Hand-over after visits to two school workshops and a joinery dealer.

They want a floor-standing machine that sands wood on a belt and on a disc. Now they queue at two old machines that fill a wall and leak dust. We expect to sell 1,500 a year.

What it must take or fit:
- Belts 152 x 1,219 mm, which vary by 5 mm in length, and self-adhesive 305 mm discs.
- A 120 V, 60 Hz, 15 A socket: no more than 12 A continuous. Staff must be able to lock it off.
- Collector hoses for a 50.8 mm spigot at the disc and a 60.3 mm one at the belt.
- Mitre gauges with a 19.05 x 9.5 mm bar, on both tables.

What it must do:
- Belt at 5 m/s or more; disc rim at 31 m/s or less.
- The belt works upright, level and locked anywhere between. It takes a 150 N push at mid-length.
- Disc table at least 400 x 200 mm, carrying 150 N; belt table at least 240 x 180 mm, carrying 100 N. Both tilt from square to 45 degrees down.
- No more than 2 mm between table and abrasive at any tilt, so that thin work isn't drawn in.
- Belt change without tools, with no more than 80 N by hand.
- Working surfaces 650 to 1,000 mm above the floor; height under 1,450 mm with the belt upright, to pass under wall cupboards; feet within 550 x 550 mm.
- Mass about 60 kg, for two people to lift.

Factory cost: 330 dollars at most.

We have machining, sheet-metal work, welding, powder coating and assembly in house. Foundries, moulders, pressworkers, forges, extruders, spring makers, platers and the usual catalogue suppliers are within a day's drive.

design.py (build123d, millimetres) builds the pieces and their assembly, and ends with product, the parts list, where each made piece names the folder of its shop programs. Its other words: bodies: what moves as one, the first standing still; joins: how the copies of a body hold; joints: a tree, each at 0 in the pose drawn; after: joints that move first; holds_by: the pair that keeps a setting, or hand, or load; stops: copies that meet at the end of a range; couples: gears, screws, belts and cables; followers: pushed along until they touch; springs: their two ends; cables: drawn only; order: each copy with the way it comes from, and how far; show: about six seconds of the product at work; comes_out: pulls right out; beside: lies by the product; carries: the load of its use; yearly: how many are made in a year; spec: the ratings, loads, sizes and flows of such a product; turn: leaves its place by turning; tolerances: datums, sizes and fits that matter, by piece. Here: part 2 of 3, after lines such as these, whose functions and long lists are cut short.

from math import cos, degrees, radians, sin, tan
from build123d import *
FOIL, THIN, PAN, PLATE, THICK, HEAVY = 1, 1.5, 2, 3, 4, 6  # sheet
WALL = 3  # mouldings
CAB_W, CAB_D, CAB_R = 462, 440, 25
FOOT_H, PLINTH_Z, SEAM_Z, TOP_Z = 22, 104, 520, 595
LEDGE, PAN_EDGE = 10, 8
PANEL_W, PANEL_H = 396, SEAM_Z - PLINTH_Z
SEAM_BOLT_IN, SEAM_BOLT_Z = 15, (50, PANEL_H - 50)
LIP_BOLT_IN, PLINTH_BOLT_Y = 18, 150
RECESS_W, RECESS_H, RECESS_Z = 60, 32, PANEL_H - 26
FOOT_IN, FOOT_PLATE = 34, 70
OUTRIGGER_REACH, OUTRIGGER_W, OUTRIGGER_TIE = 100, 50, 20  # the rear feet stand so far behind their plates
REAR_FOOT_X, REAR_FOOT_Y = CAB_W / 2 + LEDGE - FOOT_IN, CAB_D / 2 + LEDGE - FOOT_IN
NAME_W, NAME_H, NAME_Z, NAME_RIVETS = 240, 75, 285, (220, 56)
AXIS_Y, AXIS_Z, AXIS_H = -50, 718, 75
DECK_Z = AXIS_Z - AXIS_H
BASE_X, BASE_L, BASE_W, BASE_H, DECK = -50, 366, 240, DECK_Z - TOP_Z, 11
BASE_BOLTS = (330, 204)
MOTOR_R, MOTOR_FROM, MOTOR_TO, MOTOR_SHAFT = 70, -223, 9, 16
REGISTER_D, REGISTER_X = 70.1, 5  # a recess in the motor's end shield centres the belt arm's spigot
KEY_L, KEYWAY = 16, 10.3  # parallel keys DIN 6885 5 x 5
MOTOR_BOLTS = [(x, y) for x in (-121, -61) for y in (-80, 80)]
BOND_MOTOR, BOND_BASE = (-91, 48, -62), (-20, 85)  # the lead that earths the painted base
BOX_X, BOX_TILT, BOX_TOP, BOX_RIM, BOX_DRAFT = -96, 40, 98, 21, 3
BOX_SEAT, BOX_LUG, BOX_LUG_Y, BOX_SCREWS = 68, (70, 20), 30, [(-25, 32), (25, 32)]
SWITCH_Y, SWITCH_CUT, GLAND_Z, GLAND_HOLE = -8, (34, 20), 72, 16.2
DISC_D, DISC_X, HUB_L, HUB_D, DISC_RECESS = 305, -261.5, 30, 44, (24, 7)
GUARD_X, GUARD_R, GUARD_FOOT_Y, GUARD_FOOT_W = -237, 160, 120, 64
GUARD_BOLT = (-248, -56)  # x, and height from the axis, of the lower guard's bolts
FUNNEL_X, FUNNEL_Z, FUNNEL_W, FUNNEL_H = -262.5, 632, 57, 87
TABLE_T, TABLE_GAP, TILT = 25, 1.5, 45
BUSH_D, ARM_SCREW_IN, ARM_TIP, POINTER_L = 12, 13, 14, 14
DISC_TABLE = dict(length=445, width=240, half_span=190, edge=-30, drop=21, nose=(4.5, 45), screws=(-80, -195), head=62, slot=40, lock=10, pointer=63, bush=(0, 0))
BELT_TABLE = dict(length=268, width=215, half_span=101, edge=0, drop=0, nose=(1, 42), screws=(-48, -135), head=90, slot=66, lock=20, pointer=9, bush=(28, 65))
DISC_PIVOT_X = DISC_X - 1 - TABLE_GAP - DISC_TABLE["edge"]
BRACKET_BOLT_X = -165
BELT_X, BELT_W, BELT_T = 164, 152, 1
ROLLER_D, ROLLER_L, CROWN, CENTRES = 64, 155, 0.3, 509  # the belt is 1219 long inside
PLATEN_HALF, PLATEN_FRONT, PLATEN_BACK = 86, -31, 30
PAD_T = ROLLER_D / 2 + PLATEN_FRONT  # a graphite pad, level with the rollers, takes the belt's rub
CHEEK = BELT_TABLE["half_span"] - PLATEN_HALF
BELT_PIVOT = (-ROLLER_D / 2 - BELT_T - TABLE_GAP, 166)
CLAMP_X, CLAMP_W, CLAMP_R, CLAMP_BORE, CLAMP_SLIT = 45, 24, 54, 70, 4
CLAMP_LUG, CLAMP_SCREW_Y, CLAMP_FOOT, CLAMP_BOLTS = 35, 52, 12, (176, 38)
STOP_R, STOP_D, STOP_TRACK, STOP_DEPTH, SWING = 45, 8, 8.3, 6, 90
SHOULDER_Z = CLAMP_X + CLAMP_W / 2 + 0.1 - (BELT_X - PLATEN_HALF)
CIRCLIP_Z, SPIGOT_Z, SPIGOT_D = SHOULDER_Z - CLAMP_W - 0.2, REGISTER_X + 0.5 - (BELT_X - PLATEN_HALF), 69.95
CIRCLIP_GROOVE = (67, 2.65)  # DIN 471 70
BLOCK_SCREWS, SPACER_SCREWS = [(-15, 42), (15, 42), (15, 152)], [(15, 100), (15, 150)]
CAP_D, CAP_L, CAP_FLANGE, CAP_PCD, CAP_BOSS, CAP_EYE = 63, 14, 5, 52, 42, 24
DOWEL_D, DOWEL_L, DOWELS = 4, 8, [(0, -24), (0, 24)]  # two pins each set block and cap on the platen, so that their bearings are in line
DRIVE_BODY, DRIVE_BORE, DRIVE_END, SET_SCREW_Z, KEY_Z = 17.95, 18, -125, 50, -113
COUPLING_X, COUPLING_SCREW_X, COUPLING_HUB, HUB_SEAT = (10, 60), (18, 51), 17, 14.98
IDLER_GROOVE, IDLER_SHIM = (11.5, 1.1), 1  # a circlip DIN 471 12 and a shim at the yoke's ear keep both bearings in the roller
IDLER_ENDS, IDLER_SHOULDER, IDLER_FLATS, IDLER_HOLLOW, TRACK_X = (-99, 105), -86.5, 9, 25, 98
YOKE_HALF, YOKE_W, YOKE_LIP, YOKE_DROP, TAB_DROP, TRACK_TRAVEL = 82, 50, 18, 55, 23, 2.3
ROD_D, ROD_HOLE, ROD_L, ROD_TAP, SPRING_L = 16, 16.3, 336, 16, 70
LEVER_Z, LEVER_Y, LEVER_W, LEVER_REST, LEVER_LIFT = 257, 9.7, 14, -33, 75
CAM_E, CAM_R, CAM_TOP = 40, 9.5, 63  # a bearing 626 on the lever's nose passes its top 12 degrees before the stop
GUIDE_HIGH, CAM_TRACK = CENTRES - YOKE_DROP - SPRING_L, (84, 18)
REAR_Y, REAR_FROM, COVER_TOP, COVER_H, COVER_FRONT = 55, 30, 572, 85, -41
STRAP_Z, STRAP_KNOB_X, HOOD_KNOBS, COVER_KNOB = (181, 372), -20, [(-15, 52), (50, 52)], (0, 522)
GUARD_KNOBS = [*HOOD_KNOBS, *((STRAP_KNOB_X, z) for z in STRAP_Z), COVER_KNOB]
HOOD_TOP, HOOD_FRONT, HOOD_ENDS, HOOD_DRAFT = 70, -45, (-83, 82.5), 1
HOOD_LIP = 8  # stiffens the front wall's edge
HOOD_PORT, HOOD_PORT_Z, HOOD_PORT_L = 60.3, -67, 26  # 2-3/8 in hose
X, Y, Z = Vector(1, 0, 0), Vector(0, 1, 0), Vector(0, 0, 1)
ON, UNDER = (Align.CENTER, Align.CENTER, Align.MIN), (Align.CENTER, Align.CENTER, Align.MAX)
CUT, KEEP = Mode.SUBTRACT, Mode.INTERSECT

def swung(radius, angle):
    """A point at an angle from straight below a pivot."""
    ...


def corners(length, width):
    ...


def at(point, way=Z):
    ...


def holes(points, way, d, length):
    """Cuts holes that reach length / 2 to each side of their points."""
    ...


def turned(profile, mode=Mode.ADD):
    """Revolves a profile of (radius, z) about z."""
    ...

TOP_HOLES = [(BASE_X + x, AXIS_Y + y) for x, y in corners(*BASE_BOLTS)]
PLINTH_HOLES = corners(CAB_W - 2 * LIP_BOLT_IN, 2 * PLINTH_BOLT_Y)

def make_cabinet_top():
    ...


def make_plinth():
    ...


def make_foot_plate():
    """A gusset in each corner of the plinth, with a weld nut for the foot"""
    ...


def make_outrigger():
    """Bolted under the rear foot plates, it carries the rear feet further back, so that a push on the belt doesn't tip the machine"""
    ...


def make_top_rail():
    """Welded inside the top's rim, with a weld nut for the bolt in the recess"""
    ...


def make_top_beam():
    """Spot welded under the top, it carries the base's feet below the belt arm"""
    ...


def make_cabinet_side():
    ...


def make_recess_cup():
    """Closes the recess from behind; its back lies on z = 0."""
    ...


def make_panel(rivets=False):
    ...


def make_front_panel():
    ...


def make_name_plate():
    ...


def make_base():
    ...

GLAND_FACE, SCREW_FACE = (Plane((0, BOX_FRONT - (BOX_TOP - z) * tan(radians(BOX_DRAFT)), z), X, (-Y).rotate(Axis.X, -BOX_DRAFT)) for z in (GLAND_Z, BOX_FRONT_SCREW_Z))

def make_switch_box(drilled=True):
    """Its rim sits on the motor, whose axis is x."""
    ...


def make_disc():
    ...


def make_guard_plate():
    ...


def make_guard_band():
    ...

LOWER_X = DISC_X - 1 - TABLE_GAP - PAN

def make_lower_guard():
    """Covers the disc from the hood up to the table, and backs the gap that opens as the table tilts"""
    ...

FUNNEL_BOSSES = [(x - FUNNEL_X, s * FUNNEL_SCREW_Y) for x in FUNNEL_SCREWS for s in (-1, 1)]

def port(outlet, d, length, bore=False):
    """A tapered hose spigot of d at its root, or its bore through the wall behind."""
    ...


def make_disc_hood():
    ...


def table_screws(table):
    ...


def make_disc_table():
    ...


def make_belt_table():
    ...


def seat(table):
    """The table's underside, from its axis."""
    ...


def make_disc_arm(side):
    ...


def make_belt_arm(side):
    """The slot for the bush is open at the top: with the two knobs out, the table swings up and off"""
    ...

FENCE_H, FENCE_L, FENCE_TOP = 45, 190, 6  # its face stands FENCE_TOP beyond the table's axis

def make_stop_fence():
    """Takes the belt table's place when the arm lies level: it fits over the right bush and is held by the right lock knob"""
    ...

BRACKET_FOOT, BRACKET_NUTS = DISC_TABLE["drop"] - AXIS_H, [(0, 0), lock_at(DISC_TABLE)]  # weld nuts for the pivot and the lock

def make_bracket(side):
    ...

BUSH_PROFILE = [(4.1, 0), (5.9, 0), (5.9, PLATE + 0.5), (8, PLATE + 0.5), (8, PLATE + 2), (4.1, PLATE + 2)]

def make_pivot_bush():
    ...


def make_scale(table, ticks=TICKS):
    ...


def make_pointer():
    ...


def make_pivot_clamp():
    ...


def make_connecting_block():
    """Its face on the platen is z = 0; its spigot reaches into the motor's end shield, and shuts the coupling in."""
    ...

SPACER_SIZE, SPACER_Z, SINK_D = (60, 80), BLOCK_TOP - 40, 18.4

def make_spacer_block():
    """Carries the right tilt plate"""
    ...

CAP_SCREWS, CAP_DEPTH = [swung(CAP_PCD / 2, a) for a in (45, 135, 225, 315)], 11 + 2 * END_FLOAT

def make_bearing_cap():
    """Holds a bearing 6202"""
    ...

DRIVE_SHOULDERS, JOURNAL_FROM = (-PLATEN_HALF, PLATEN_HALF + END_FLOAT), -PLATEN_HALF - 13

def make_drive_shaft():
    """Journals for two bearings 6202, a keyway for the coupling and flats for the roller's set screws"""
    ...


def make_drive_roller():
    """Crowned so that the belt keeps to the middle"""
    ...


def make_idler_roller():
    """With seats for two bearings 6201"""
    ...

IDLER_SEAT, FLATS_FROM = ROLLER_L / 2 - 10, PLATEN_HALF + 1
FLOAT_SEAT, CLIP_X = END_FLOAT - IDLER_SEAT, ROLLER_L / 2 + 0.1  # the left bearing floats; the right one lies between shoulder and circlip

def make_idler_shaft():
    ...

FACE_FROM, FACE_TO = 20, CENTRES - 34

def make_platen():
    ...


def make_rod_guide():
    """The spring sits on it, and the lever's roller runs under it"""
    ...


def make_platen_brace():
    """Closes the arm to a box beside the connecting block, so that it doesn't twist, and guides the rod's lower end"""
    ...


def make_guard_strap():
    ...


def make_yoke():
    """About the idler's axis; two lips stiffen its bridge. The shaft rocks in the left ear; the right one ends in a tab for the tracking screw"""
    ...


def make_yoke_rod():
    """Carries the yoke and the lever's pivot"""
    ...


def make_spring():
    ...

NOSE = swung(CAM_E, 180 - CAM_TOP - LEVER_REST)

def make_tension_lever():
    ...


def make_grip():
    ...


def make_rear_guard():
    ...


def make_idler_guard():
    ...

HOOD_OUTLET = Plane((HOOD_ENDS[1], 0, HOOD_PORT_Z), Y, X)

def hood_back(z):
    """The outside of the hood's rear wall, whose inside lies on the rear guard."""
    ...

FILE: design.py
def hood_body(inset=0):
    """A trough round the drive roller that deepens toward the port, beyond the base."""
    slope = tan(radians(HOOD_DRAFT))
    with BuildPart() as body:
        for x, depth in ((HOOD_ENDS[0], 52), (-23 + 0.4 * inset, 52), (19 + 0.4 * inset, 99), (HOOD_ENDS[1], 99)):
            low = inset - depth
            with BuildSketch(Plane.YZ.offset(x)) as section:
                Polygon((HOOD_FRONT + inset, HOOD_TOP), (HOOD_FRONT + inset + (HOOD_TOP - low) * slope, low), (hood_back(low) - inset, low),
                        (hood_back(HOOD_TOP) - inset, HOOD_TOP), align=None)
                fillet(section.vertices().group_by(Axis.Y)[0], 44 - inset)
        loft(ruled=True)
        if inset:
            add(hood_ends(), mode=CUT)
        else:
            with Locations((HOOD_ENDS[0], HOOD_FRONT - HOOD_LIP, HOOD_TOP)):
                Box(HOOD_ENDS[1] - HOOD_ENDS[0], HOOD_LIP + 1, WALL, align=(Align.MIN, Align.MIN, Align.MAX))
        split(bisect_by=Plane((HOOD_ENDS[0] + 0.1, 0, HOOD_TOP), z_dir=X.rotate(Axis.Y, -HOOD_DRAFT)))
    return body.part


def hood_ends():
    """The outer end wall, notched for the platen's cheek, and a rib at the inner end; under a push both bear on the platen"""
    left, right = HOOD_ENDS
    with BuildPart() as ends:
        with BuildSketch(Plane.YZ.offset(right)):
            Polygon((-60, HOOD_TOP), (-60, -110), (70, -110), (70, REAR_FROM - 1), (33.1, REAR_FROM - 1), (32.5, -25), (-25, -25), (-25.3, -8), (-33, 12),
                    (-33.6, HOOD_TOP), align=None)
        extrude(amount=-2 * WALL)
        split(bisect_by=Plane((right - WALL, 0, 0), z_dir=X.rotate(Axis.Y, 0.6)))
        with BuildPart() as rib:
            with BuildSketch(Plane.XY.offset(HOOD_TOP)):
                with Locations((left + 2.2, -35)):
                    Rectangle(15, 20, align=(Align.MAX, Align.MAX))
            extrude(amount=-HOOD_TOP - 35, taper=-0.6)
            split(bisect_by=Plane((left - 1, 0, 0), z_dir=X))
    return ends.part


def make_belt_hood(knob_holes=True):
    with BuildPart() as hood:
        add(hood_body())
        add(port(HOOD_OUTLET, HOOD_PORT, HOOD_PORT_L))
        add(hood_body(WALL), mode=CUT)
        add(port(HOOD_OUTLET, HOOD_PORT, HOOD_PORT_L, bore=True), mode=CUT)
        if knob_holes:
            holes([(x, REAR_Y, z) for x, z in HOOD_KNOBS], Y, 7, 12)
    return hood.part


# ---------------------------------------------------------------- bought parts

def ring(bore, outside, height):
    with BuildPart() as part:
        Cylinder(outside / 2, height, align=ON)
        if bore:
            Cylinder(bore / 2, height, align=ON, mode=CUT)
    return part.part


def hexagon(flats, z, height, mode=Mode.ADD):
    with BuildSketch(Plane.XY.offset(z)) as outline:
        RegularPolygon(flats / 2, 6, major_radius=False)
    extrude(outline.sketch, height, mode=mode)


def bolt(d, length):
    """ISO 4017"""
    flats, height = {5: (8, 3.5), 6: (10, 4), 8: (13, 5.3)}[d]
    with BuildPart() as part:
        hexagon(flats, 0, height)
        Cylinder(d / 2, length, align=UNDER)
    return part.part


def cap_screw(d, length):
    """ISO 4762"""
    head, key = {5: (8.5, 4), 6: (10, 5), 8: (13, 6)}[d]
    with BuildPart() as part:
        Cylinder(head / 2, d, align=ON)
        Cylinder(d / 2, length, align=UNDER)
        hexagon(key, d / 2, d, CUT)
    return part.part


def sunk_screw(length):
    """ISO 10642, M8"""
    with BuildPart() as part:
        turned([(0, -length), (4, -length), (4, -4.96), (8.96, 0), (0, 0)])
        hexagon(5, 0, -3, CUT)
    return part.part


def pan_screw(d, length):
    with BuildPart() as part:
        turned([(0, -length), (d / 2, -length), (d / 2, 0), (4, 0), (4, 1.4), (2.5, 3.1), (0, 3.1)])
        with Locations(Location((0, 0, 3.1), 0), Location((0, 0, 3.1), 90)):
            Box(4, 0.9, 3, mode=CUT)
    return part.part


def set_screw(d, length):
    """ISO 4026"""
    with BuildPart() as part:
        turned([(0, 0), (d / 2, 0), (d / 2, 0.6 - length), (d / 2 - 0.6, -length), (0, -length)])
        hexagon(d / 2, 0, -4, CUT)
    return part.part


def nut(d, flats, height, collar=0):
    with BuildPart() as part:
        hexagon(flats, 0, height)
        if collar:
            Cylinder(flats * 0.45, height + collar, align=ON)
        holes([(0, 0)], Z, d, 40)
    return part.part


SPRING_WASHERS = {6: (11.8, 1.6), 8: (14.8, 2)}  # outside and thickness


def spring_washer(d):
    """DIN 127 B, pressed flat"""
    outside, height = SPRING_WASHERS[d]
    with BuildPart() as part:
        add(ring(d + 0.1, outside, height))
        Box(outside, 0.8, 2 * height, align=(Align.MIN, Align.CENTER, Align.CENTER), mode=CUT)
    return part.part


def weld_nut(d):
    """DIN 928"""
    flats, height = {5: (9, 4.2), 8: (14, 6.5)}[d]
    with BuildPart() as part:
        Box(flats, flats, height, align=ON)
        holes([(0, 0)], Z, d, 2 * height)
    return part.part


def revolved(profile):
    with BuildPart() as part:
        turned(profile)
    return part.part


def star_knob(d, length, across, height):
    with BuildPart() as part:
        turned([(0, -length), (d / 2, -length), (d / 2, 0), (d, 0), (d, height * 0.4), (across / 2, height * 0.55), (across / 2, height - 2), (across / 2 - 2, height), (0, height)])
        with PolarLocations(across * 0.57, 5):
            Cylinder(across * 0.2, 2 * height, mode=CUT)
    return part.part


def clamping_lever():
    with BuildPart() as part:
        turned([(0, -16), (4, -16), (4, 0), (7, 0), (7, 12), (8.5, 13), (8, 33), (6, 35), (0, 35)])
        with BuildSketch(Plane.XZ):
            Polygon((0, 22), (60, 41), (60, 46), (0, 33), align=None)
        extrude(amount=3, both=True)
    return part.part


def key():
    with BuildPart() as part:
        with BuildSketch():
            SlotOverall(KEY_L, 5)
        extrude(amount=5)
    return part.part


MOTOR_KEYS = (DISC_X + 19, 19)
BOX_FRAME = Pos(BOX_X, 0, 0) * Rot(BOX_TILT, 0, 0)
BOX_SEATS = [*(Pos(x, y, BOX_SEAT) for x, y in BOX_SCREWS), SCREW_FACE.offset(-WALL).location]
TERMINALS, EARTH = [(-30, -36, 72), (-18, -36, 72)], (28, -30, 66)  # under the switch box


def motor():
    """Frame, fan cowl, foot, capacitor cover and terminal board; its axis is x."""
    r = MOTOR_R
    with BuildPart() as part:
        with BuildSketch() as half:
            Polygon((MOTOR_FROM, 10.1), (MOTOR_FROM, r + 3), (-168, r + 3), (-168, r), (-14, r), (-14, r - 1), (MOTOR_TO, r - 1),
                    (MOTOR_TO, REGISTER_D / 2), (REGISTER_X, REGISTER_D / 2), (REGISTER_X, 10.1), align=None)
            fillet([v for v in half.vertices() if v.Y > r - 2 and v.X in (MOTOR_FROM, MOTOR_TO)], 14)
        revolve(axis=Axis.X)
        with Locations((-91, 0, -AXIS_H)):
            Box(88, 184, THICK, align=ON)
            Box(88, 96, 30, align=ON)
        with BuildPart(Pos(-115, 0, 0) * Rot(-32, 0, 0) * Pos(0, 0, r - 16)) as cover:
            Box(100, 46, 36, align=ON)
            fillet(cover.edges(), 9)
        with Locations(BOX_FRAME):
            with Locations((0, 33, BOX_SEAT)):
                Box(70, 16, 16, align=UNDER)
            with Locations((-24, -36, 66), EARTH):
                Box(24, 14, 14, align=UNDER)
            with Locations(*TERMINALS):
                Box(5, 1, 8, align=UNDER)
            with Locations(BOX_SEATS[-1]):
                Cylinder(6, 15, align=UNDER)
            with Locations(*BOX_SEATS, EARTH):
                Cylinder(2, 10, align=UNDER, mode=CUT)
        holes([(x, y, -AXIS_H) for x, y in MOTOR_BOLTS], Z, 9, 10)
        holes([BOND_MOTOR], Y, 4, 20)
    return part.part


def motor_shaft():
    r, shoulder, left = MOTOR_SHAFT / 2, DISC_X + HUB_L, DISC_X + DISC_RECESS[1] + 1
    with BuildPart() as part:
        turned([(3, left), (r, left), (r, shoulder), (10, shoulder), (10, COUPLING_X[0]), (r, COUPLING_X[0]), (r, 33), (0, 33), (0, left + 18), (3, left + 18)])
        with BuildSketch(Plane.YZ.offset(r)):
            with Locations(*((0, z) for z in MOTOR_KEYS)):
                SlotOverall(KEY_L, 5, rotation=90)
        extrude(amount=-3, mode=CUT)
    return part.part


def spider():
    a, b = COUPLING_X
    with BuildPart() as part:
        with BuildSketch(Plane.XY.offset(a + COUPLING_HUB)):
            Circle(10.5)
            with PolarLocations(14, 6):
                Rectangle(11, 6)
            Circle(8.5, mode=CUT)
        extrude(amount=b - a - 2 * COUPLING_HUB)
    return part.part


def coupling(k):
    """The motor's hub (0) or the driven one (1), each with three jaws."""
    end, toward, bore = COUPLING_X[k], (1, -1)[k], (MOTOR_SHAFT, 15)[k]
    with BuildPart() as part:
        with BuildSketch(Plane.XY.offset(end)):
            Circle(20)
            Circle(bore / 2, mode=CUT)
            Rectangle(bore / 2 + 2.3, 5, align=(Align.MIN, Align.CENTER), mode=CUT)
        extrude(amount=toward * COUPLING_HUB)
        with BuildSketch(Plane.XY.offset(end + toward * COUPLING_HUB)):
            with PolarLocations(0, 3, start_angle=60 * k):
                Polygon(swung(2, 0), swung(30, -28), swung(30, 28), align=None)
            Circle(20, mode=KEEP)
            Circle(11, mode=CUT)
            with PolarLocations(15, 6):
                Rectangle(14, 6, mode=CUT)
        extrude(amount=toward * 15)
        holes([(0, 20, COUPLING_SCREW_X[k])], Y, 6, 30)
    return part.part


def pad():
    with BuildPart() as part:
        with Locations((0, PLATEN_FRONT, FACE_FROM)):
            Box(BELT_W, PAD_T, FACE_TO - FACE_FROM, align=(Align.CENTER, Align.MAX, Align.MIN))
    return part.part


def circlip(groove, outside, thickness, gap):
    """DIN 471"""
    with BuildPart() as part:
        add(ring(groove, outside, thickness))
        Box(outside, gap, 10, align=(Align.MIN, Align.CENTER, Align.CENTER), mode=CUT)
    return part.part


def belt():
    with BuildPart() as part:
        with BuildSketch(Plane.YZ):
            with Locations((0, CENTRES / 2)):
                SlotCenterToCenter(CENTRES, ROLLER_D + 2 * BELT_T, rotation=90)
                SlotCenterToCenter(CENTRES, ROLLER_D, rotation=90, mode=CUT)
        extrude(amount=BELT_W / 2, both=True)
    return part.part


SWITCH_TABS, SWITCH_THROW = [(-8, -16, -12), (8, -16, -12)], 30


def switch_housing():
    with BuildPart() as part:
        Box(42, 26, 4, align=ON)
        with GridLocations(1, 23, 1, 2):
            Box(26, 3, 13, align=ON)
        Box(SWITCH_CUT[0] - 0.2, SWITCH_CUT[1] - 0.2, 18, align=UNDER)
        with BuildSketch(Plane.XZ):  # snap barbs
            Polygon((-17.5, -WALL), (17.5, -WALL), (16, -9), (-16, -9), align=None)
        extrude(amount=4, both=True)
        with Locations(*SWITCH_TABS):
            Box(6, 7, 1, align=(Align.CENTER, Align.MIN, Align.CENTER))
        holes([(0, 0, 8)], Y, 4, 30)
        with Locations((0, 0, -3)):
            Box(26, 20 - 2, 7, align=ON, mode=CUT)
    return part.part


def switch_paddle():
    """With the key in its top."""
    with BuildPart() as part:
        with Locations((0, 0, -3)):
            Box(13, 17.6, 15, align=ON)
            Box(6, 12, 23, align=ON)
        fillet(part.edges().filter_by(Axis.Y), 1.5)
        Cylinder(1.95, 26, rotation=(90, 0, 0))
    return part.part


def plug():
    """NEMA 5-15, lying along y."""
    with BuildPart() as part:
        Box(26, 36, 24, align=(Align.CENTER, Align.MIN, Align.MIN))
        fillet(part.edges().filter_by(Axis.Y), 6)
        with Locations((-6.35, 44, 7), (6.35, 44, 7)):
            Box(1.5, 16, 6.3)
        with Locations((0, 45, 19)):
            Cylinder(2.4, 20, rotation=(90, 0, 0))
    return part.part


# ---------------------------------------------------------------- places

SIDES = [Location((0, 0, PLINTH_Z), a) * Pos(-CAB_W / 2, 0, 0) for a in (0, 180)]
PANELS = [Location((0, 0, PLINTH_Z), a) * Pos(0, -CAB_D / 2, 0) for a in (0, 180)]
FEET = [Location((x, y, FOOT_H), a) for (x, y), a in zip(corners(CAB_W + 2 * (LEDGE - FOOT_IN), CAB_D + 2 * (LEDGE - FOOT_IN)), (180, 90, 270, 0))]
OUTRIGGER_AT = Pos(0, REAR_FOOT_Y, FOOT_H)
OUTRIGGER_SEATS = [at((s * REAR_FOOT_X, REAR_FOOT_Y, FOOT_H - HEAVY), -Z) for s in (-1, 1)]
REAR_FEET = [OUTRIGGER_AT * Pos(s * REAR_FOOT_X, OUTRIGGER_REACH, -HEAVY) for s in (-1, 1)]
SEAMS = [(s, k * (CAB_D / 2 - SEAM_BOLT_IN), PLINTH_Z + z) for s in (-1, 1) for k in (-1, 1) for z in SEAM_BOLT_Z]
AXIS = Pos(0, AXIS_Y, AXIS_Z)
BOX = AXIS * BOX_FRAME
SWITCH = BOX * Pos(0, SWITCH_Y, BOX_TOP)
ARM = AXIS * Pos(BELT_X, 0, 0)
IDLER = ARM * Pos(0, 0, CENTRES)
LEVER = ARM * Pos(0, LEVER_Y + HEAVY / 2, LEVER_Z) * Rot(90, 0, 0) * Rot(0, 0, LEVER_REST)
CAM = LEVER * at((*NOSE, -HEAVY / 2), -Z)

DISC_PIVOT = AXIS * Pos(DISC_PIVOT_X, 0, -DISC_TABLE["drop"])
BELT_HINGE = ARM * Pos(0, *BELT_PIVOT) * Rot(0, 0, 90)

EARTH_STUDS = [BOX * Pos(*EARTH), AXIS * Plane(BOND_MOTOR, X, Y).location, AXIS * Pos(*BOND_BASE, -AXIS_H)]
PLUG_AT, FENCE_AT = (100, 330, 0), (50, 280, FENCE_TOP)


def along(x):
    """A place on the x axis for a piece that is round about its own z."""
    return Plane.YZ.offset(x).location


def on_cheek(table, side, radius=0, angle=0, out=0):
    """A place about a table's pivot, out from the face that its tilt plate lies on; z points outward and y to the pivot."""
    u, v = swung(radius, angle)
    return Plane((u, side * (table["half_span"] + out), v), -side * X, side * Y).location * Rot(0, 0, -side * angle)


def under_table(table):
    return [at((x + table["edge"], y, seat(table) - PLATE), -Z) for x, y in table_screws(table)]


TABLES = [(DISC_PIVOT, DISC_TABLE, -1), (BELT_HINGE, BELT_TABLE, 1)]  # with the side of the scale

LOCKS = [frame * on_cheek(t, s, t["slot"], t["lock"], PLATE) for frame, t, _ in TABLES for s in (-1, 1)]
PIVOTS = [frame * on_cheek(t, s, *t["bush"]) for frame, t, _ in TABLES for s in (-1, 1)]
SCALES = [frame * on_cheek(t, s, 0, t["pointer"] - TILT / 2, PLATE) for frame, t, s in TABLES]
POINTERS = [frame * on_cheek(t, s, t["head"] + POINTER_L, t["pointer"]) for frame, t, s in TABLES]
RAILS = [place * Pos(LIP_BOLT_IN, 0, PANEL_H) for place in SIDES]
WELD_NUTS = [*((place * Pos(0, 0, THICK), f"Foot plate-{k}") for k, place in enumerate(FEET, 1)),
             *((place * Pos(0, 0, THICK), f"Top rail-{k}") for k, place in enumerate(RAILS, 1)),
             *((place * Pos(0, 0, HEAVY), "Outrigger-1") for place in REAR_FEET),
             *((at((x, y, TOP_Z - PAN), -Z), "Cabinet top-1") for x, y in TOP_HOLES[:2]),
             *((at((x, y, TOP_Z - 2 * PAN), -Z), "Top beam-1") for x, y in TOP_HOLES[2:]),
             *((DISC_PIVOT * Plane((x, s * (DISC_TABLE["half_span"] - THICK), z), X, -s * Y).location, bracket)
               for s, bracket in ((-1, "Front bracket-1"), (1, "Rear bracket-1")) for x, z in BRACKET_NUTS),
             *((ARM * Plane((PLATEN_HALF - PLATE, *p), Y, -X).location, "Platen-1") for p in SPACER_SCREWS)]  # place, piece
CLINCH_NUTS = [*((ARM * at((x, REAR_Y - THIN, z), -Y), "Rear guard-1") for x, z in GUARD_KNOBS),
               *((AXIS * at((GUARD_BOLT[0], s * GUARD_R, GUARD_BOLT[1]), -s * Y), "Guard band-1") for s in (-1, 1))]
WASHER, SHIM, WAVE = 1.6, 0.5, 0.5

# Screws with a short grip sit on spring washers, and the cabinet's bolts have lock nuts
LIFT_6, LIFT_8 = (Pos(0, 0, SPRING_WASHERS[d][1]) for d in (6, 8))
TOP_SEATS = [place * at((LIP_BOLT_IN, 0, PANEL_H - THIN), -Z) for place in SIDES]
BRACKET_SEATS = [Pos(BRACKET_BOLT_X, AXIS_Y + s * BASE_BOLTS[1] / 2, DECK_Z + THICK) for s in (-1, 1)]
GUARD_SEATS = [AXIS * at((GUARD_BOLT[0], s * (GUARD_R + THIN + PAN), GUARD_BOLT[1]), s * Y) for s in (-1, 1)]
MOTOR_SEATS = [Pos(x, AXIS_Y + y, DECK_Z + THICK) for x, y in MOTOR_BOLTS]
TABLE_SEATS = [frame * place * Pos(0, 0, WASHER) for frame, t, _ in TABLES for place in under_table(t)]
BLOCK_SEATS = [ARM * at((PLATE - PLATEN_HALF, *p), X) for p in BLOCK_SCREWS]
YOKE_SEAT = IDLER * Pos(0, 0, PLATE - YOKE_DROP)

if __name__ == "__main__":
    bolt_16, bolt_20, bolt_25, nut_8, washer_8 = bolt(8, 16), bolt(8, 20), bolt(8, 25), nut(8, 13, 6.8), ring(8.4, 16, WASHER)
    screw_4, lock_nut_8, knob_6 = pan_screw(4, 8), nut(8, 13, 6.8, 2.4), star_knob(6, 12, 25, 16)
    spring_6, spring_8 = spring_washer(6), spring_washer(8)
    side, cup, rail, foot_plate = make_cabinet_side(), make_recess_cup(), make_top_rail(), make_foot_plate()
    bush, pointer, strap = make_pivot_bush(), make_pointer(), make_guard_strap()
    foot = revolved([(0, -FOOT_H), (13, -FOOT_H), (16, 4 - FOOT_H), (16, 0), (4, 0), (4, 12), (0, 12)])
    rear_foot = revolved([(0, HEAVY - FOOT_H), (13, HEAVY - FOOT_H), (16, 4 + HEAVY - FOOT_H), (16, 0), (4, 0), (4, 15), (0, 15)])
    rivet = revolved([(0, 1.8), (1.6, 1.3), (2.6, 0), (1.5, 0), (1.5, -2.5), (2.6, -2.5), (1.6, -3.8), (0, -4.3)])
    gland = revolved([(4.5, -8), (8, -8), (8, 0), (10.5, 0), (10.5, 20), (7.6, 25), (4.5, 25)])
    clinch_nut = revolved([(3, -0.9), (4.35, -0.9), (4.35, 0), (5.5, 0), (5.5, 4), (3, 4)])
    drive_seats = [ARM * along(x) for x in (DRIVE_SHOULDERS[0] - 11, DRIVE_SHOULDERS[1])]
    idler_seats = [IDLER * along(x) for x in (-ROLLER_L / 2, IDLER_SEAT)]
    assembly = Compound(children=[
        Pos(0, 0, PLINTH_Z) * make_plinth(),  # Plinth-1
        *[place * foot_plate for place in FEET],  # Foot plate
        *[place * foot for place in FEET[::2]],  # Foot
        OUTRIGGER_AT * make_outrigger(),  # Outrigger-1
        *[place * spring_8 for place in OUTRIGGER_SEATS],  # Outrigger spring washer
        *[place * LIFT_8 * bolt_20 for place in OUTRIGGER_SEATS],  # Outrigger bolt
        *[place * rear_foot for place in REAR_FEET],  # Rear foot
        *[place * side for place in SIDES],  # Cabinet side
        *[place * Plane((THIN + 32, 0, RECESS_Z - RECESS_H / 2), -Y, -X).location * cup for place in SIDES],  # Recess cup
        PANELS[0] * make_front_panel(),  # Front panel-1
        PANELS[1] * make_panel(),  # Rear panel-1
        PANELS[0] * Pos(0, 0, NAME_Z) * Rot(90, 0, 0) * make_name_plate(),  # Name plate-1
        *[PANELS[0] * at((x, -1, NAME_Z + z), -Y) * rivet for x, z in corners(*NAME_RIVETS)],  # Rivet
        *[at((s * (PANEL_W / 2 - THIN), y, z), -s * X) * bolt_16 for s, y, z in SEAMS],  # Panel bolt
        *[at((s * (PANEL_W / 2 + THIN), y, z), s * X) * lock_nut_8 for s, y, z in SEAMS],  # Panel nut
        *[Pos(x, y, PLINTH_Z + THIN) * bolt_16 for x, y in PLINTH_HOLES],  # Plinth bolt
        *[at((x, y, PLINTH_Z - PAN), -Z) * lock_nut_8 for x, y in PLINTH_HOLES],  # Plinth nut
        Pos(0, 0, TOP_Z) * make_cabinet_top(),  # Cabinet top-1
        *[place * rail for place in RAILS],  # Top rail
        Pos(TOP_HOLES[-1][0], 0, TOP_Z - PAN) * make_top_beam(),  # Top beam-1
        *[place * spring_8 for place in TOP_SEATS],  # Top spring washer
        *[place * LIFT_8 * bolt_16 for place in TOP_SEATS],  # Top bolt
        *[place * weld_nut(8) for place, _ in WELD_NUTS],  # Weld nut
        Pos(BASE_X, AXIS_Y, DECK_Z) * make_base(),  # Base-1
        *[Pos(x, y, DECK_Z + THICK + PLATE) * bolt(8, 65) for x, y in TOP_HOLES[:2]],  # Left base bolt
        *[Pos(x, y, DECK_Z) * bolt(8, 60) for x, y in TOP_HOLES[2:]],  # Right base bolt
        DISC_PIVOT * Pos(0, -DISC_TABLE["half_span"], 0) * make_bracket(-1),  # Front bracket-1
        DISC_PIVOT * Pos(0, DISC_TABLE["half_span"], 0) * make_bracket(1),  # Rear bracket-1
        *[place * spring_8 for place in BRACKET_SEATS],  # Bracket spring washer
        *[place * LIFT_8 * bolt_20 for place in BRACKET_SEATS],  # Bracket bolt
        AXIS * along(GUARD_X) * make_guard_plate(),  # Guard plate-1
        AXIS * along(GUARD_X) * make_guard_band(),  # Guard band-1
        AXIS * along(LOWER_X) * make_lower_guard(),  # Lower guard-1
        *[place * spring_6 for place in GUARD_SEATS],  # Guard spring washer
        *[place * LIFT_6 * bolt(6, 10) for place in GUARD_SEATS],  # Guard bolt
        AXIS * motor(),  # Motor-1
        AXIS * along(0) * motor_shaft(),  # Motor shaft-1
        *[place * spring_8 for place in MOTOR_SEATS],  # Motor spring washer
        *[place * LIFT_8 * bolt_20 for place in MOTOR_SEATS],  # Motor bolt
        BOX * make_switch_box(),  # Switch box-1
        *[BOX * place * Pos(0, 0, WALL) * ring(4.3, 9, WAVE) for place in BOX_SEATS],  # Box spring washer
        *[BOX * place * Pos(0, 0, WALL + WAVE) * pan_screw(4, 10) for place in BOX_SEATS],  # Box screw
        *[place * ring(4.3, 9, 1) for place in EARTH_STUDS],  # Earth terminal
        *[place * Pos(0, 0, 1) * screw_4 for place in EARTH_STUDS],  # Earth screw
        SWITCH * switch_housing(),  # Switch-1
        SWITCH * Pos(0, 0, 8) * Rot(0, SWITCH_THROW / 2, 0) * switch_paddle(),  # Switch paddle-1
        BOX * GLAND_FACE.location * gland,  # Gland-1
        BOX * GLAND_FACE.location * Pos(0, 0, -WALL - 5) * nut(16, 22, 5),  # Gland nut-1
        Pos(*PLUG_AT) * plug(),  # Plug-1
        *[AXIS * Plane((x, MOTOR_SHAFT / 2 - 3, 0), X, Y).location * key() for x in MOTOR_KEYS],  # Key
        ARM * Plane((KEY_Z, 4.5, 0), X, Y).location * key(),  # Key-3
        AXIS * along(DISC_X) * make_disc(),  # Disc-1
        AXIS * along(DISC_X + DISC_RECESS[1] - 2) * ring(6.4, 22, 2),  # Disc washer-1
        AXIS * at((DISC_X + DISC_RECESS[1] - 2, 0, 0), -X) * bolt(6, 16),  # Disc screw-1
        AXIS * along(DISC_X - 1) * ring(0, DISC_D, 1),  # Sanding paper-1
        Pos(FUNNEL_X, AXIS_Y, FUNNEL_Z) * make_disc_hood(),  # Disc hood-1
        *[Pos(FUNNEL_X + x, AXIS_Y + y, DECK_Z + THICK) * pan_screw(4.2, 13) for x, y in FUNNEL_BOSSES],  # Hood screw
        DISC_PIVOT * Pos(DISC_TABLE["edge"], 0, DISC_TABLE["drop"]) * make_disc_table(),  # Disc table-1
        DISC_PIVOT * Pos(0, -DISC_TABLE["half_span"], 0) * make_disc_arm(-1),  # Front tilt arm-1
        DISC_PIVOT * Pos(0, DISC_TABLE["half_span"], 0) * make_disc_arm(1),  # Rear tilt arm-1
        BELT_HINGE * make_belt_table(),  # Belt table-1
        BELT_HINGE * Pos(0, -BELT_TABLE["half_span"], 0) * make_belt_arm(-1),  # Right tilt plate-1
        BELT_HINGE * Pos(0, BELT_TABLE["half_span"], 0) * make_belt_arm(1),  # Left tilt plate-1
        Pos(*FENCE_AT) * Rot(0, 180, -90) * make_stop_fence(),  # Stop fence-1
        *[place * Pos(0, 0, -WASHER) * ring(6.4, 12, WASHER) for place in TABLE_SEATS],  # Table washer
        *[place * spring_6 for place in TABLE_SEATS],  # Table spring washer
        *[place * LIFT_6 * cap_screw(6, 16) for place in TABLE_SEATS],  # Table screw
        *[place * bush for place in PIVOTS],  # Pivot bush
        *[place * Pos(0, 0, BUSH_PROFILE[-1][1]) * cap_screw(8, 16) for place in PIVOTS],  # Pivot screw
        *[place * washer_8 for place in LOCKS],  # Lock washer
        *[place * Pos(0, 0, WASHER) * Rot(0, 0, a) * clamping_lever() for place, a in zip(LOCKS, (-48, 228))],  # Lock lever
        *[place * Pos(0, 0, WASHER) * star_knob(8, 16, 40, 25) for place in LOCKS[2:]],  # Lock knob
        SCALES[0] * make_scale(DISC_TABLE),  # Disc scale-1
        SCALES[1] * make_scale(BELT_TABLE),  # Belt scale-1
        *[place * pointer for place in POINTERS],  # Pointer
        *[place * Pos(0, 0, THIN) * pan_screw(4, 6) for place in POINTERS],  # Pointer screw
        AXIS * along(0) * coupling(0),  # Coupling-1
        AXIS * along(0) * spider(),  # Coupling spider-1
        AXIS * along(0) * coupling(1),  # Driven hub-1
        *[AXIS * Pos(x, 0, d / 2 + 10) * set_screw(6, 10) for x, d in zip(COUPLING_SCREW_X, (MOTOR_SHAFT, HUB_SEAT))],  # Coupling screw
        AXIS * along(CLAMP_X) * make_pivot_clamp(),  # Pivot clamp-1
        *[Pos(CLAMP_X + x, AXIS_Y + y, DECK_Z + CLAMP_FOOT) * bolt_25 for y, x in corners(*CLAMP_BOLTS)],  # Clamp bolt
        AXIS * at((CLAMP_X, -CLAMP_LUG, CLAMP_SCREW_Y), -Y) * cap_screw(8, 50),  # Clamp screw-1
        ARM * along(-PLATEN_HALF) * make_connecting_block(),  # Connecting block-1
        ARM * along(-PLATEN_HALF + CIRCLIP_Z - 2.55) * circlip(CIRCLIP_GROOVE[0], 78, 2.5, 8),  # Circlip-1
        ARM * along(-PLATEN_HALF) * Pos(*swung(STOP_R, SWING / 2), SHOULDER_Z - 5) * ring(0, STOP_D, 20),  # Stop pin-1
        ARM * make_platen(),  # Platen-1
        ARM * make_rod_guide(),  # Rod guide-1
        ARM * make_platen_brace(),  # Platen brace-1
        ARM * pad(),  # Platen pad-1
        *[ARM * Pos(0, 0, z) * strap for z in STRAP_Z],  # Guard strap
        ARM * along(PLATEN_HALF) * make_spacer_block(),  # Spacer block-1
        *[ARM * at((PLATEN_HALF + CHEEK - SINK_D / 2 + 8.96, *p), X) * sunk_screw(25) for p in SPACER_SCREWS],  # Spacer screw
        *[ARM * at((s * (PLATEN_HALF - PLATE), *p), s * X) * ring(0, DOWEL_D, DOWEL_L) for s in (-1, 1) for p in DOWELS],  # Dowel
        *[place * spring_8 for place in BLOCK_SEATS],  # Block spring washer
        *[place * LIFT_8 * cap_screw(8, 16) for place in BLOCK_SEATS],  # Block screw
        ARM * along(PLATEN_HALF) * make_bearing_cap(),  # Bearing cap-1
        *[ARM * at((PLATEN_HALF + CAP_FLANGE, *p), X) * cap_screw(5, 12) for p in CAP_SCREWS],  # Cap screw
        *[ARM * Plane((PLATEN_HALF - PLATE, *p), Y, -X).location * weld_nut(5) for p in CAP_SCREWS],  # Cap weld nut
        *[place * ring(21.8, 35, 11) for place in drive_seats],  # Drive bearing
        *[place * ring(15, 21.7, 11) for place in drive_seats],  # Drive bearing inner ring
        ARM * along(0) * make_drive_shaft(),  # Drive shaft-1
        ARM * along(0) * make_drive_roller(),  # Drive roller-1
        *[ARM * at((s * SET_SCREW_Z, 7.5 + 20, 0), Y) * set_screw(8, 20) for s in (-1, 1)],  # Roller screw
        IDLER * make_yoke(),  # Yoke-1
        IDLER * Pos(0, 0, -YOKE_DROP) * make_yoke_rod(),  # Yoke rod-1
        YOKE_SEAT * spring_8,  # Yoke spring washer-1
        YOKE_SEAT * LIFT_8 * bolt_16,  # Yoke bolt-1
        ARM * Pos(0, 0, GUIDE_HIGH) * make_spring(),  # Spring-1
        IDLER * along(0) * make_idler_shaft(),  # Idler shaft-1
        IDLER * along(0) * make_idler_roller(),  # Idler roller-1
        *[place * ring(18.6, 32, 10) for place in idler_seats],  # Idler bearing
        *[place * ring(12, 18.5, 10) for place in idler_seats],  # Idler bearing inner ring
        IDLER * along(-ROLLER_L / 2 - IDLER_SHIM) * ring(12.1, 18, IDLER_SHIM),  # Idler shim-1

        IDLER * along(CLIP_X + 0.05) * circlip(IDLER_GROOVE[0], 15, 1, 2),  # Idler circlip-1
        IDLER * at((IDLER_SHOULDER, 0, 0), -X) * washer_8,  # Idler washer-1
        IDLER * at((IDLER_SHOULDER - WASHER, 0, 0), -X) * lock_nut_8,  # Idler nut-1
        IDLER * at((TRACK_X, 0, -TAB_DROP - PLATE), -Z) * bolt(5, 40),  # Tracking screw-1
        IDLER * Pos(TRACK_X, 0, -TAB_DROP) * nut(5, 8, 4.7),  # Tab nut-1
        IDLER * at((TRACK_X, 0, -IDLER_FLATS / 2), -Z) * revolved([(2.5, 0), (5, 0), (5, 6.5), (10, 6.5), (10, 11.5), (2.5, 11.5)]),  # Tracking nut-1
        IDLER * Pos(TRACK_X, 0, IDLER_FLATS / 2) * nut(5, 8, 4.7, 1.5),  # Tracking lock nut-1

        LEVER * make_tension_lever(),  # Tension lever-1
        LEVER * make_grip(),  # Grip-1
        CAM * ring(6.1, 10, SHIM),  # Cam shim-1
        CAM * Pos(0, 0, SHIM) * ring(10.3, 2 * CAM_R, 6),  # Cam roller-1
        CAM * Pos(0, 0, SHIM) * ring(6, 10.2, 6),  # Cam roller inner ring-1
        CAM * Pos(0, 0, SHIM + 6) * cap_screw(6, 12),  # Cam screw-1
        ARM * at((0, ROD_D / 2, LEVER_Z), Y) * washer_8,  # Lever washer-1
        ARM * at((0, LEVER_Y + HEAVY + 0.2, LEVER_Z), Y) * bolt(8, 35),  # Lever bolt-1
        ARM * at((0, -ROD_D / 2, LEVER_Z), -Y) * nut_8,  # Lever nut-1
        ARM * belt(),  # Sanding belt-1
        ARM * make_rear_guard(),  # Rear guard-1
        *[place * clinch_nut for place, _ in CLINCH_NUTS],  # Clinch nut
        ARM * make_idler_guard(),  # Idler guard-1
        ARM * make_belt_hood(),  # Belt hood-1
        *[ARM * at((x, y, z), Y) * knob_6 for (x, z), y in zip(GUARD_KNOBS, [hood_back(HOOD_KNOBS[0][1] + 6)] * 2 + [REAR_Y + HEAVY] * 2 + [REAR_Y + THIN])],  # Guard knob
    ])


# ---------------------------------------------------------------- product

def n(name, *numbers):
    """Names of copies: n("Foot plate", 4) gives all four, n("Foot plate", 2, 3) the second to the third."""
    first, last = (1, *numbers)[-2:] if numbers else (1, 1)
    return [f"{name}-{k}" for k in range(first, last + 1)]


def one(*names):
    return [f"{name}-1" for name in names]


def spot(place, *point):
    return list((place * Pos(*point or (0, 0, 0))).position)


def way(place, direction=Z):
    return list((place * Pos(direction)).position - place.position)


def put(copies, *moves):
    """One step: the moves lead from the copies' places outward."""
    if len(moves) > 1:
        return {"put": copies, "path": [list(m) for m in moves]}
    return {"put": copies, **({"from": list(Vector(moves[0]).normalized()), "travel": Vector(moves[0]).length} if moves else {})}


def group(name, *steps):
    return {"group": name, "steps": list(steps)}


def nuts_on(piece):
    return [f"Weld nut-{k}" for k, (_, on) in enumerate(WELD_NUTS, 1) if on == piece]


def nutted(piece, side):
    """A group: a piece and its weld nuts."""
    return group(piece, put([piece]), put(nuts_on(piece), 30 * side))


def made(material, finish, *names):
    return {name: {"folder": name.lower().replace(" ", "_"), "material": material, "finish": finish} for name in names}


def bought(what, *names, **more):
    return {name: {"bought": what, **more} for name in names}


def thread(male, d, pitch, start, end):
    return {"male": male, "d": d, "pitch": pitch, "from": list(start), "to": list(end)}


def box_point(*point, toward=None):
    return ["frame", spot(BOX, *point), *([way(BOX, Vector(toward))] if toward else [])]


def core(colour, start, start_way, end, end_way):
    return {"d": 2.5, "finish": f"{colour} plastic", "through": [box_point(*start, toward=start_way), box_point(*end, toward=end_way)]}


LIGHT, DARK, BLACK, IRON = "#d4d4d2 paint", "#55575a paint", "#232426 paint", "#626466 paint"
MOTOR = "induction motor 120 V 60 Hz 1100 W 1720 rpm 12 A, capacitor start and run, two shaft ends, register 70 in one end shield, foot machined to the register's axis within 0.05, with manual-reset thermal protector"
CORD_END = GLAND_FACE.from_local_coords((0, 0, -10))
SWITCH_ENDS = [(x, SWITCH_Y + y, BOX_TOP + z) for x, y, z in SWITCH_TABS]
TABLE_NAMES = [("disc table", "Front tilt arm-1", "Rear tilt arm-1"), ("belt table", "Right tilt plate-1", "Left tilt plate-1")]
TABLE_FIXINGS = ("Table washer", "Table spring washer", "Table screw")
LOCK_NAMES = {"front lock": "Lock lever-1", "rear lock": "Lock lever-2", "right lock": "Lock knob-1", "left lock": "Lock knob-2"}
TRACK_TURN, TRACK_TILT = 360 * TRACK_TRAVEL / 0.8, degrees(TRACK_TRAVEL / (TRACK_X + YOKE_HALF - PLATE / 2))
TRACK_FREE = {"lever": LEVER_LIFT, "tracking lock": TRACK_TURN + 45}
OUTWARD = [-Y, Y, X, -X]  # of the four pivots and locks

product = {
    "name": "Belt and disc sander",
    "yearly": 1500,
    "pieces": {
        **made("steel DC01", LIGHT, "Cabinet top", "Top beam", "Cabinet side", "Recess cup", "Front panel", "Rear panel"),
        **made("steel DC01", "#38393b paint", "Plinth"),
        **made("steel DC01", BLACK, "Guard band", "Lower guard", "Rear guard"),
        **made("steel DC01", DARK, "Idler guard"),
        **made("steel DC01", "zinc steel", "Pointer"),
        **made("mild steel S235", LIGHT, "Top rail"),
        **made("mild steel S235", "#38393b paint", "Foot plate", "Outrigger"),
        **made("mild steel S235", IRON, "Front bracket", "Rear bracket", "Front tilt arm", "Rear tilt arm"),
        **made("mild steel S235", DARK, "Platen", "Rod guide", "Platen brace", "Guard strap", "Stop fence"),
        **made("mild steel S235", BLACK, "Guard plate", "Right tilt plate", "Left tilt plate"),
        **made("mild steel S235", "zinc steel", "Yoke", "Tension lever"),
        **made("free-cutting steel 11SMnPb30", "blackened steel", "Pivot bush", "Yoke rod"),
        **made("steel C45", "blackened steel", "Drive shaft", "Idler shaft"),
        **made("spring steel", "blackened steel", "Spring"),
        **made("cast iron", IRON, "Base", "Pivot clamp", "Connecting block"),
        **made("aluminium A356", "aluminium", "Disc", "Disc table", "Belt table"),
        **made("aluminium 6061-T6", "aluminium", "Drive roller", "Idler roller", "Bearing cap", "Spacer block"),
        **made("aluminium 5052-H32", "aluminium", "Disc scale", "Belt scale"),
        **made("aluminium 5052-H32", BLACK, "Name plate"),
        **made("ABS", "black plastic", "Disc hood", "Belt hood"),
        **made("ABS V0", "#2b2c2e plastic", "Switch box"),
        **made("PVC", "black plastic", "Grip"),
        **bought(MOTOR, "Motor", finish=BLACK, material="aluminium A380", grams=13000,
                 threads=[thread(False, 4, 0.7, spot(place), spot(place, 0, 0, -10))
                          for place in [*(BOX_FRAME * place for place in BOX_SEATS), BOX_FRAME * Pos(*EARTH), at(BOND_MOTOR, Y)]]),
        **bought(MOTOR, "Motor shaft", finish="steel", material="steel",
                 threads=[thread(False, 6, 1, (0, 0, DISC_X + 8), (0, 0, DISC_X + 26))]),
        **bought("paddle switch 120 V 20 A with removable key, snap-in", "Switch", finish="black plastic", material="PA6", grams=20),
        **bought("paddle switch 120 V 20 A with removable key, snap-in", "Switch paddle", finish="#8a8a8a plastic", material="PA6", grams=6),
        **bought("cable gland M16x1.5", "Gland", finish="black plastic", material="PA6", threads=[thread(True, 16, 1.5, (0, 0, 0), (0, 0, -8))]),
        **bought("gland lock nut M16x1.5", "Gland nut", finish="black plastic", material="PA6", threads=[thread(False, 16, 1.5, (0, 0, 0), (0, 0, 5))]),
        **bought("mains plug NEMA 5-15 on a cord 3 x 14 AWG", "Plug", finish="black plastic", material="PVC", grams=40),
        **bought("ring terminal M4", "Earth terminal", finish="brass", material="brass"),
        **{name: {"bought": f"jaw coupling hub 40, 17 N m, bore {bore} with keyway", "finish": "blackened steel", "material": "steel",
                  "threads": [thread(False, 6, 1, (0, 20, x), (0, bore / 2, x))]} for name, bore, x in zip(("Coupling", "Driven hub"), (MOTOR_SHAFT, 15), COUPLING_SCREW_X)},
        **bought("jaw coupling spider 40, 92 Shore A", "Coupling spider", finish="black rubber", material="TPU"),
        **bought("parallel key DIN 6885 5x5x16", "Key", finish="steel", material="steel"),
        **bought("circlip DIN 471 70x2.5", "Circlip", finish="blackened steel", material="spring steel", flexible=True),
        **bought("circlip DIN 471 12x1", "Idler circlip", finish="blackened steel", material="spring steel", flexible=True),
        **bought("shim washer DIN 988 12 x 18 x 1", "Idler shim", finish="steel", material="steel"),
        **bought("sanding belt 6 x 48 in, 80 grit", "Sanding belt", finish="#57524f paint", material="fabric", grams=170),
        **bought("self-adhesive graphite cloth platen pad 152 x 455 x 1", "Platen pad", finish="#3a3b3d paint", material="fabric", grams=80),
        **bought("self-adhesive sanding disc 12 in, 80 grit", "Sanding paper", finish="#a39f98 paint", material="card", grams=60),
        **bought("rubber foot 32 x 22 with stud M8x12", "Foot", finish="black rubber", material="rubber", threads=[thread(True, 8, 1.25, (0, 0, 0), (0, 0, 12))]),
        **bought("rubber foot 32 x 16 with stud M8x15", "Rear foot", finish="black rubber", material="rubber", threads=[thread(True, 8, 1.25, (0, 0, 0), (0, 0, 15))]),
        **bought("adjustable clamping lever 60, M8x16", "Lock lever", finish=BLACK, material="zinc", threads=[thread(True, 8, 1.25, (0, 0, 0), (0, 0, -16))]),
        **bought("star knob 40, M8x16", "Lock knob", finish="black plastic", material="PA6", grams=25, threads=[thread(True, 8, 1.25, (0, 0, 0), (0, 0, -16))]),
        **bought("star knob 25, M6x12", "Guard knob", finish="black plastic", material="PA6", grams=10, threads=[thread(True, 6, 1, (0, 0, 0), (0, 0, -12))]),
        **bought("weld nut DIN 928 M8", "Weld nut", finish="steel", material="mild steel S235", threads=[thread(False, 8, 1.25, (0, 0, 0), (0, 0, 6.5))]),
        **bought("weld nut DIN 928 M5", "Cap weld nut", finish="steel", material="mild steel S235", threads=[thread(False, 5, 0.8, (0, 0, 0), (0, 0, 4.2))]),
        **bought("left-hand hexagon screw M6x16", "Disc screw", finish="zinc steel", material="steel", threads=[thread(True, 6, 1, (0, 0, 0), (0, 0, -16))]),
        **bought("washer 6.4 x 22 x 2", "Disc washer", finish="zinc steel", material="steel"),
        **bought("sealed ball bearing 6202-2RS", "Drive bearing", "Drive bearing inner ring", finish="steel", material="bearing steel 100Cr6"),
        **bought("sealed ball bearing 6201-2RS", "Idler bearing", "Idler bearing inner ring", finish="steel", material="bearing steel 100Cr6"),
        **bought("sealed ball bearing 626-2RS", "Cam roller", "Cam roller inner ring", finish="steel", material="bearing steel 100Cr6"),
        **bought("shim washer 6 x 10 x 0.5", "Cam shim", finish="steel", material="steel"),
        **bought("spring lock washer DIN 127 B M8", "Outrigger spring washer", "Top spring washer", "Bracket spring washer", "Motor spring washer", "Block spring washer", "Yoke spring washer",
                 finish="zinc steel", material="spring steel"),
        **bought("spring lock washer DIN 127 B M6", "Guard spring washer", "Table spring washer", finish="zinc steel", material="spring steel"),
        **bought("DIN137 M4", "Box spring washer"),  # follows the switch box's wall as it creeps
        # The other screws in base, spacer block, cap, coupling, roller and bushes go in with thread locker; none is undone to change the belt
        **bought("ISO4017 M8x16", "Panel bolt", "Top bolt", "Plinth bolt", "Yoke bolt"),
        **bought("ISO4017 M8x20", "Outrigger bolt", "Bracket bolt", "Motor bolt"),
        **bought("ISO4017 M8x25", "Clamp bolt"), **bought("ISO4017 M8x35", "Lever bolt"),
        **bought("ISO4017 M8x65", "Left base bolt"), **bought("ISO4017 M8x60", "Right base bolt"),
        **bought("ISO4762 M8x16", "Pivot screw", "Block screw"), **bought("ISO4762 M8x50", "Clamp screw"),
        **bought("ISO10642 M8x25", "Spacer screw"), **bought("ISO4762 M6x12", "Cam screw"), **bought("ISO4017 M6x10", "Guard bolt"),
        **bought("ISO4762 M6x16", "Table screw"), **bought("ISO4762 M5x12", "Cap screw"), **bought("ISO4017 M5x40", "Tracking screw"),
        **bought("ISO7045 M4x6", "Pointer screw"), **bought("ISO7045 M4x8", "Earth screw"), **bought("ISO7045 M4x10", "Box screw"), **bought("TAPPING 4.2x13", "Hood screw"),
        **bought("ISO4026 M8x20", "Roller screw"), **bought("ISO4026 M6x10", "Coupling screw"),
        **bought("ISO4032 M8", "Lever nut"), **bought("ISO7040 M8", "Panel nut", "Plinth nut", "Idler nut"),
        **bought("ISO4032 M5", "Tab nut"), **bought("ISO7040 M5", "Tracking lock nut"), **bought("DIN466 M5", "Tracking nut"), **bought("CLINCH M6", "Clinch nut"),
        **bought("ISO7089 M8", "Lock washer", "Idler washer", "Lever washer"), **bought("ISO7089 M6", "Table washer"),
        **bought("ISO2338 8x20", "Stop pin"), **bought("ISO2338 4x8", "Dowel"), **bought("RIVET 3x2.5", "Rivet"),
    },
    "bodies": {
        "frame": one("Plinth"),
        "paddle": one("Switch paddle"),
        "spindle": one("Motor shaft", "Disc", "Disc washer", "Disc screw", "Sanding paper", "Coupling", "Coupling spider", "Driven hub", "Drive shaft", "Drive roller")
        + n("Coupling screw", 2) + n("Key", 3) + n("Roller screw", 2) + n("Drive bearing inner ring", 2),
        "disc table": one("Disc table", "Front tilt arm", "Rear tilt arm", "Disc scale") + [copy for name in TABLE_FIXINGS for copy in n(name, 4)],
        "belt table": one("Belt table", "Right tilt plate", "Left tilt plate", "Belt scale") + [copy for name in TABLE_FIXINGS for copy in n(name, 5, 8)],
        "arm": one("Connecting block", "Circlip", "Stop pin", "Platen", "Rod guide", "Platen brace", "Platen pad", "Spacer block", "Bearing cap", "Spring",
                   "Sanding belt", "Rear guard", "Idler guard", "Belt hood") + n("Spacer screw", 2) + nuts_on("Platen-1") + n("Dowel", 4) + n("Block spring washer", 3)
        + n("Guard strap", 2) + n("Block screw", 3) + n("Cap screw", 4) + n("Cap weld nut", 4) + n("Drive bearing", 2) + n("Clinch nut", 5) + n("Guard knob", 5)
        + n("Pivot bush", 3, 4) + n("Pivot screw", 3, 4) + n("Lock washer", 3, 4) + ["Pointer-2", "Pointer screw-2"],
        "arm lock": one("Clamp screw"),
        "yoke": one("Yoke", "Yoke rod", "Yoke spring washer", "Yoke bolt", "Tracking screw", "Tab nut", "Lever washer", "Lever bolt", "Lever nut"),
        "tracking nut": one("Tracking nut"),
        "tracking lock": one("Tracking lock nut"),
        "idler shaft": one("Idler shaft", "Idler shim", "Idler circlip", "Idler washer", "Idler nut") + n("Idler bearing inner ring", 2),
        "idler": one("Idler roller") + n("Idler bearing", 2),
        "lever": one("Tension lever", "Grip", "Cam shim", "Cam roller inner ring", "Cam screw"),
        "cam roller": one("Cam roller"),
        **{body: [copy] for body, copy in LOCK_NAMES.items()},
    },
    "joins": [
        *([copy, "Plinth-1", "weld"] for copy in n("Foot plate", 4)),
        *([copy, "Cabinet top-1", "weld"] for copy in n("Top rail", 2) + one("Top beam")),
        *([f"Weld nut-{k}", piece, "weld"] for k, (_, piece) in enumerate(WELD_NUTS, 1)),
        *([copy, "Platen-1", "weld"] for copy in n("Guard strap", 2) + n("Cap weld nut", 4) + one("Rod guide", "Platen brace")),
        ["Guard band-1", "Guard plate-1", "weld"],
        *([cup, side, "weld"] for cup, side in zip(n("Recess cup", 2), n("Cabinet side", 2))),
        *([f"Clinch nut-{k}", piece, "press"] for k, (_, piece) in enumerate(CLINCH_NUTS, 1)),
        *([copy, "Drive shaft-1", "press"] for copy in n("Drive bearing inner ring", 2)),
        *([copy, "Idler roller-1", "press"] for copy in n("Idler bearing", 2)),
        *([copy, "Connecting block-1", "press"] for copy in n("Dowel", 2)), *([copy, "Bearing cap-1", "press"] for copy in n("Dowel", 3, 4)),
        ["Stop pin-1", "Connecting block-1", "press"], ["Idler circlip-1", "Idler shaft-1", "snap"], ["Platen pad-1", "Platen-1", "glue"],
        ["Sanding paper-1", "Disc-1", "glue"], ["Disc scale-1", "Front tilt arm-1", "glue"], ["Belt scale-1", "Left tilt plate-1", "glue"],
        ["Switch-1", "Switch box-1", "snap"], ["Circlip-1", "Connecting block-1", "snap"], ["Grip-1", "Tension lever-1", "overmould"],
    ],
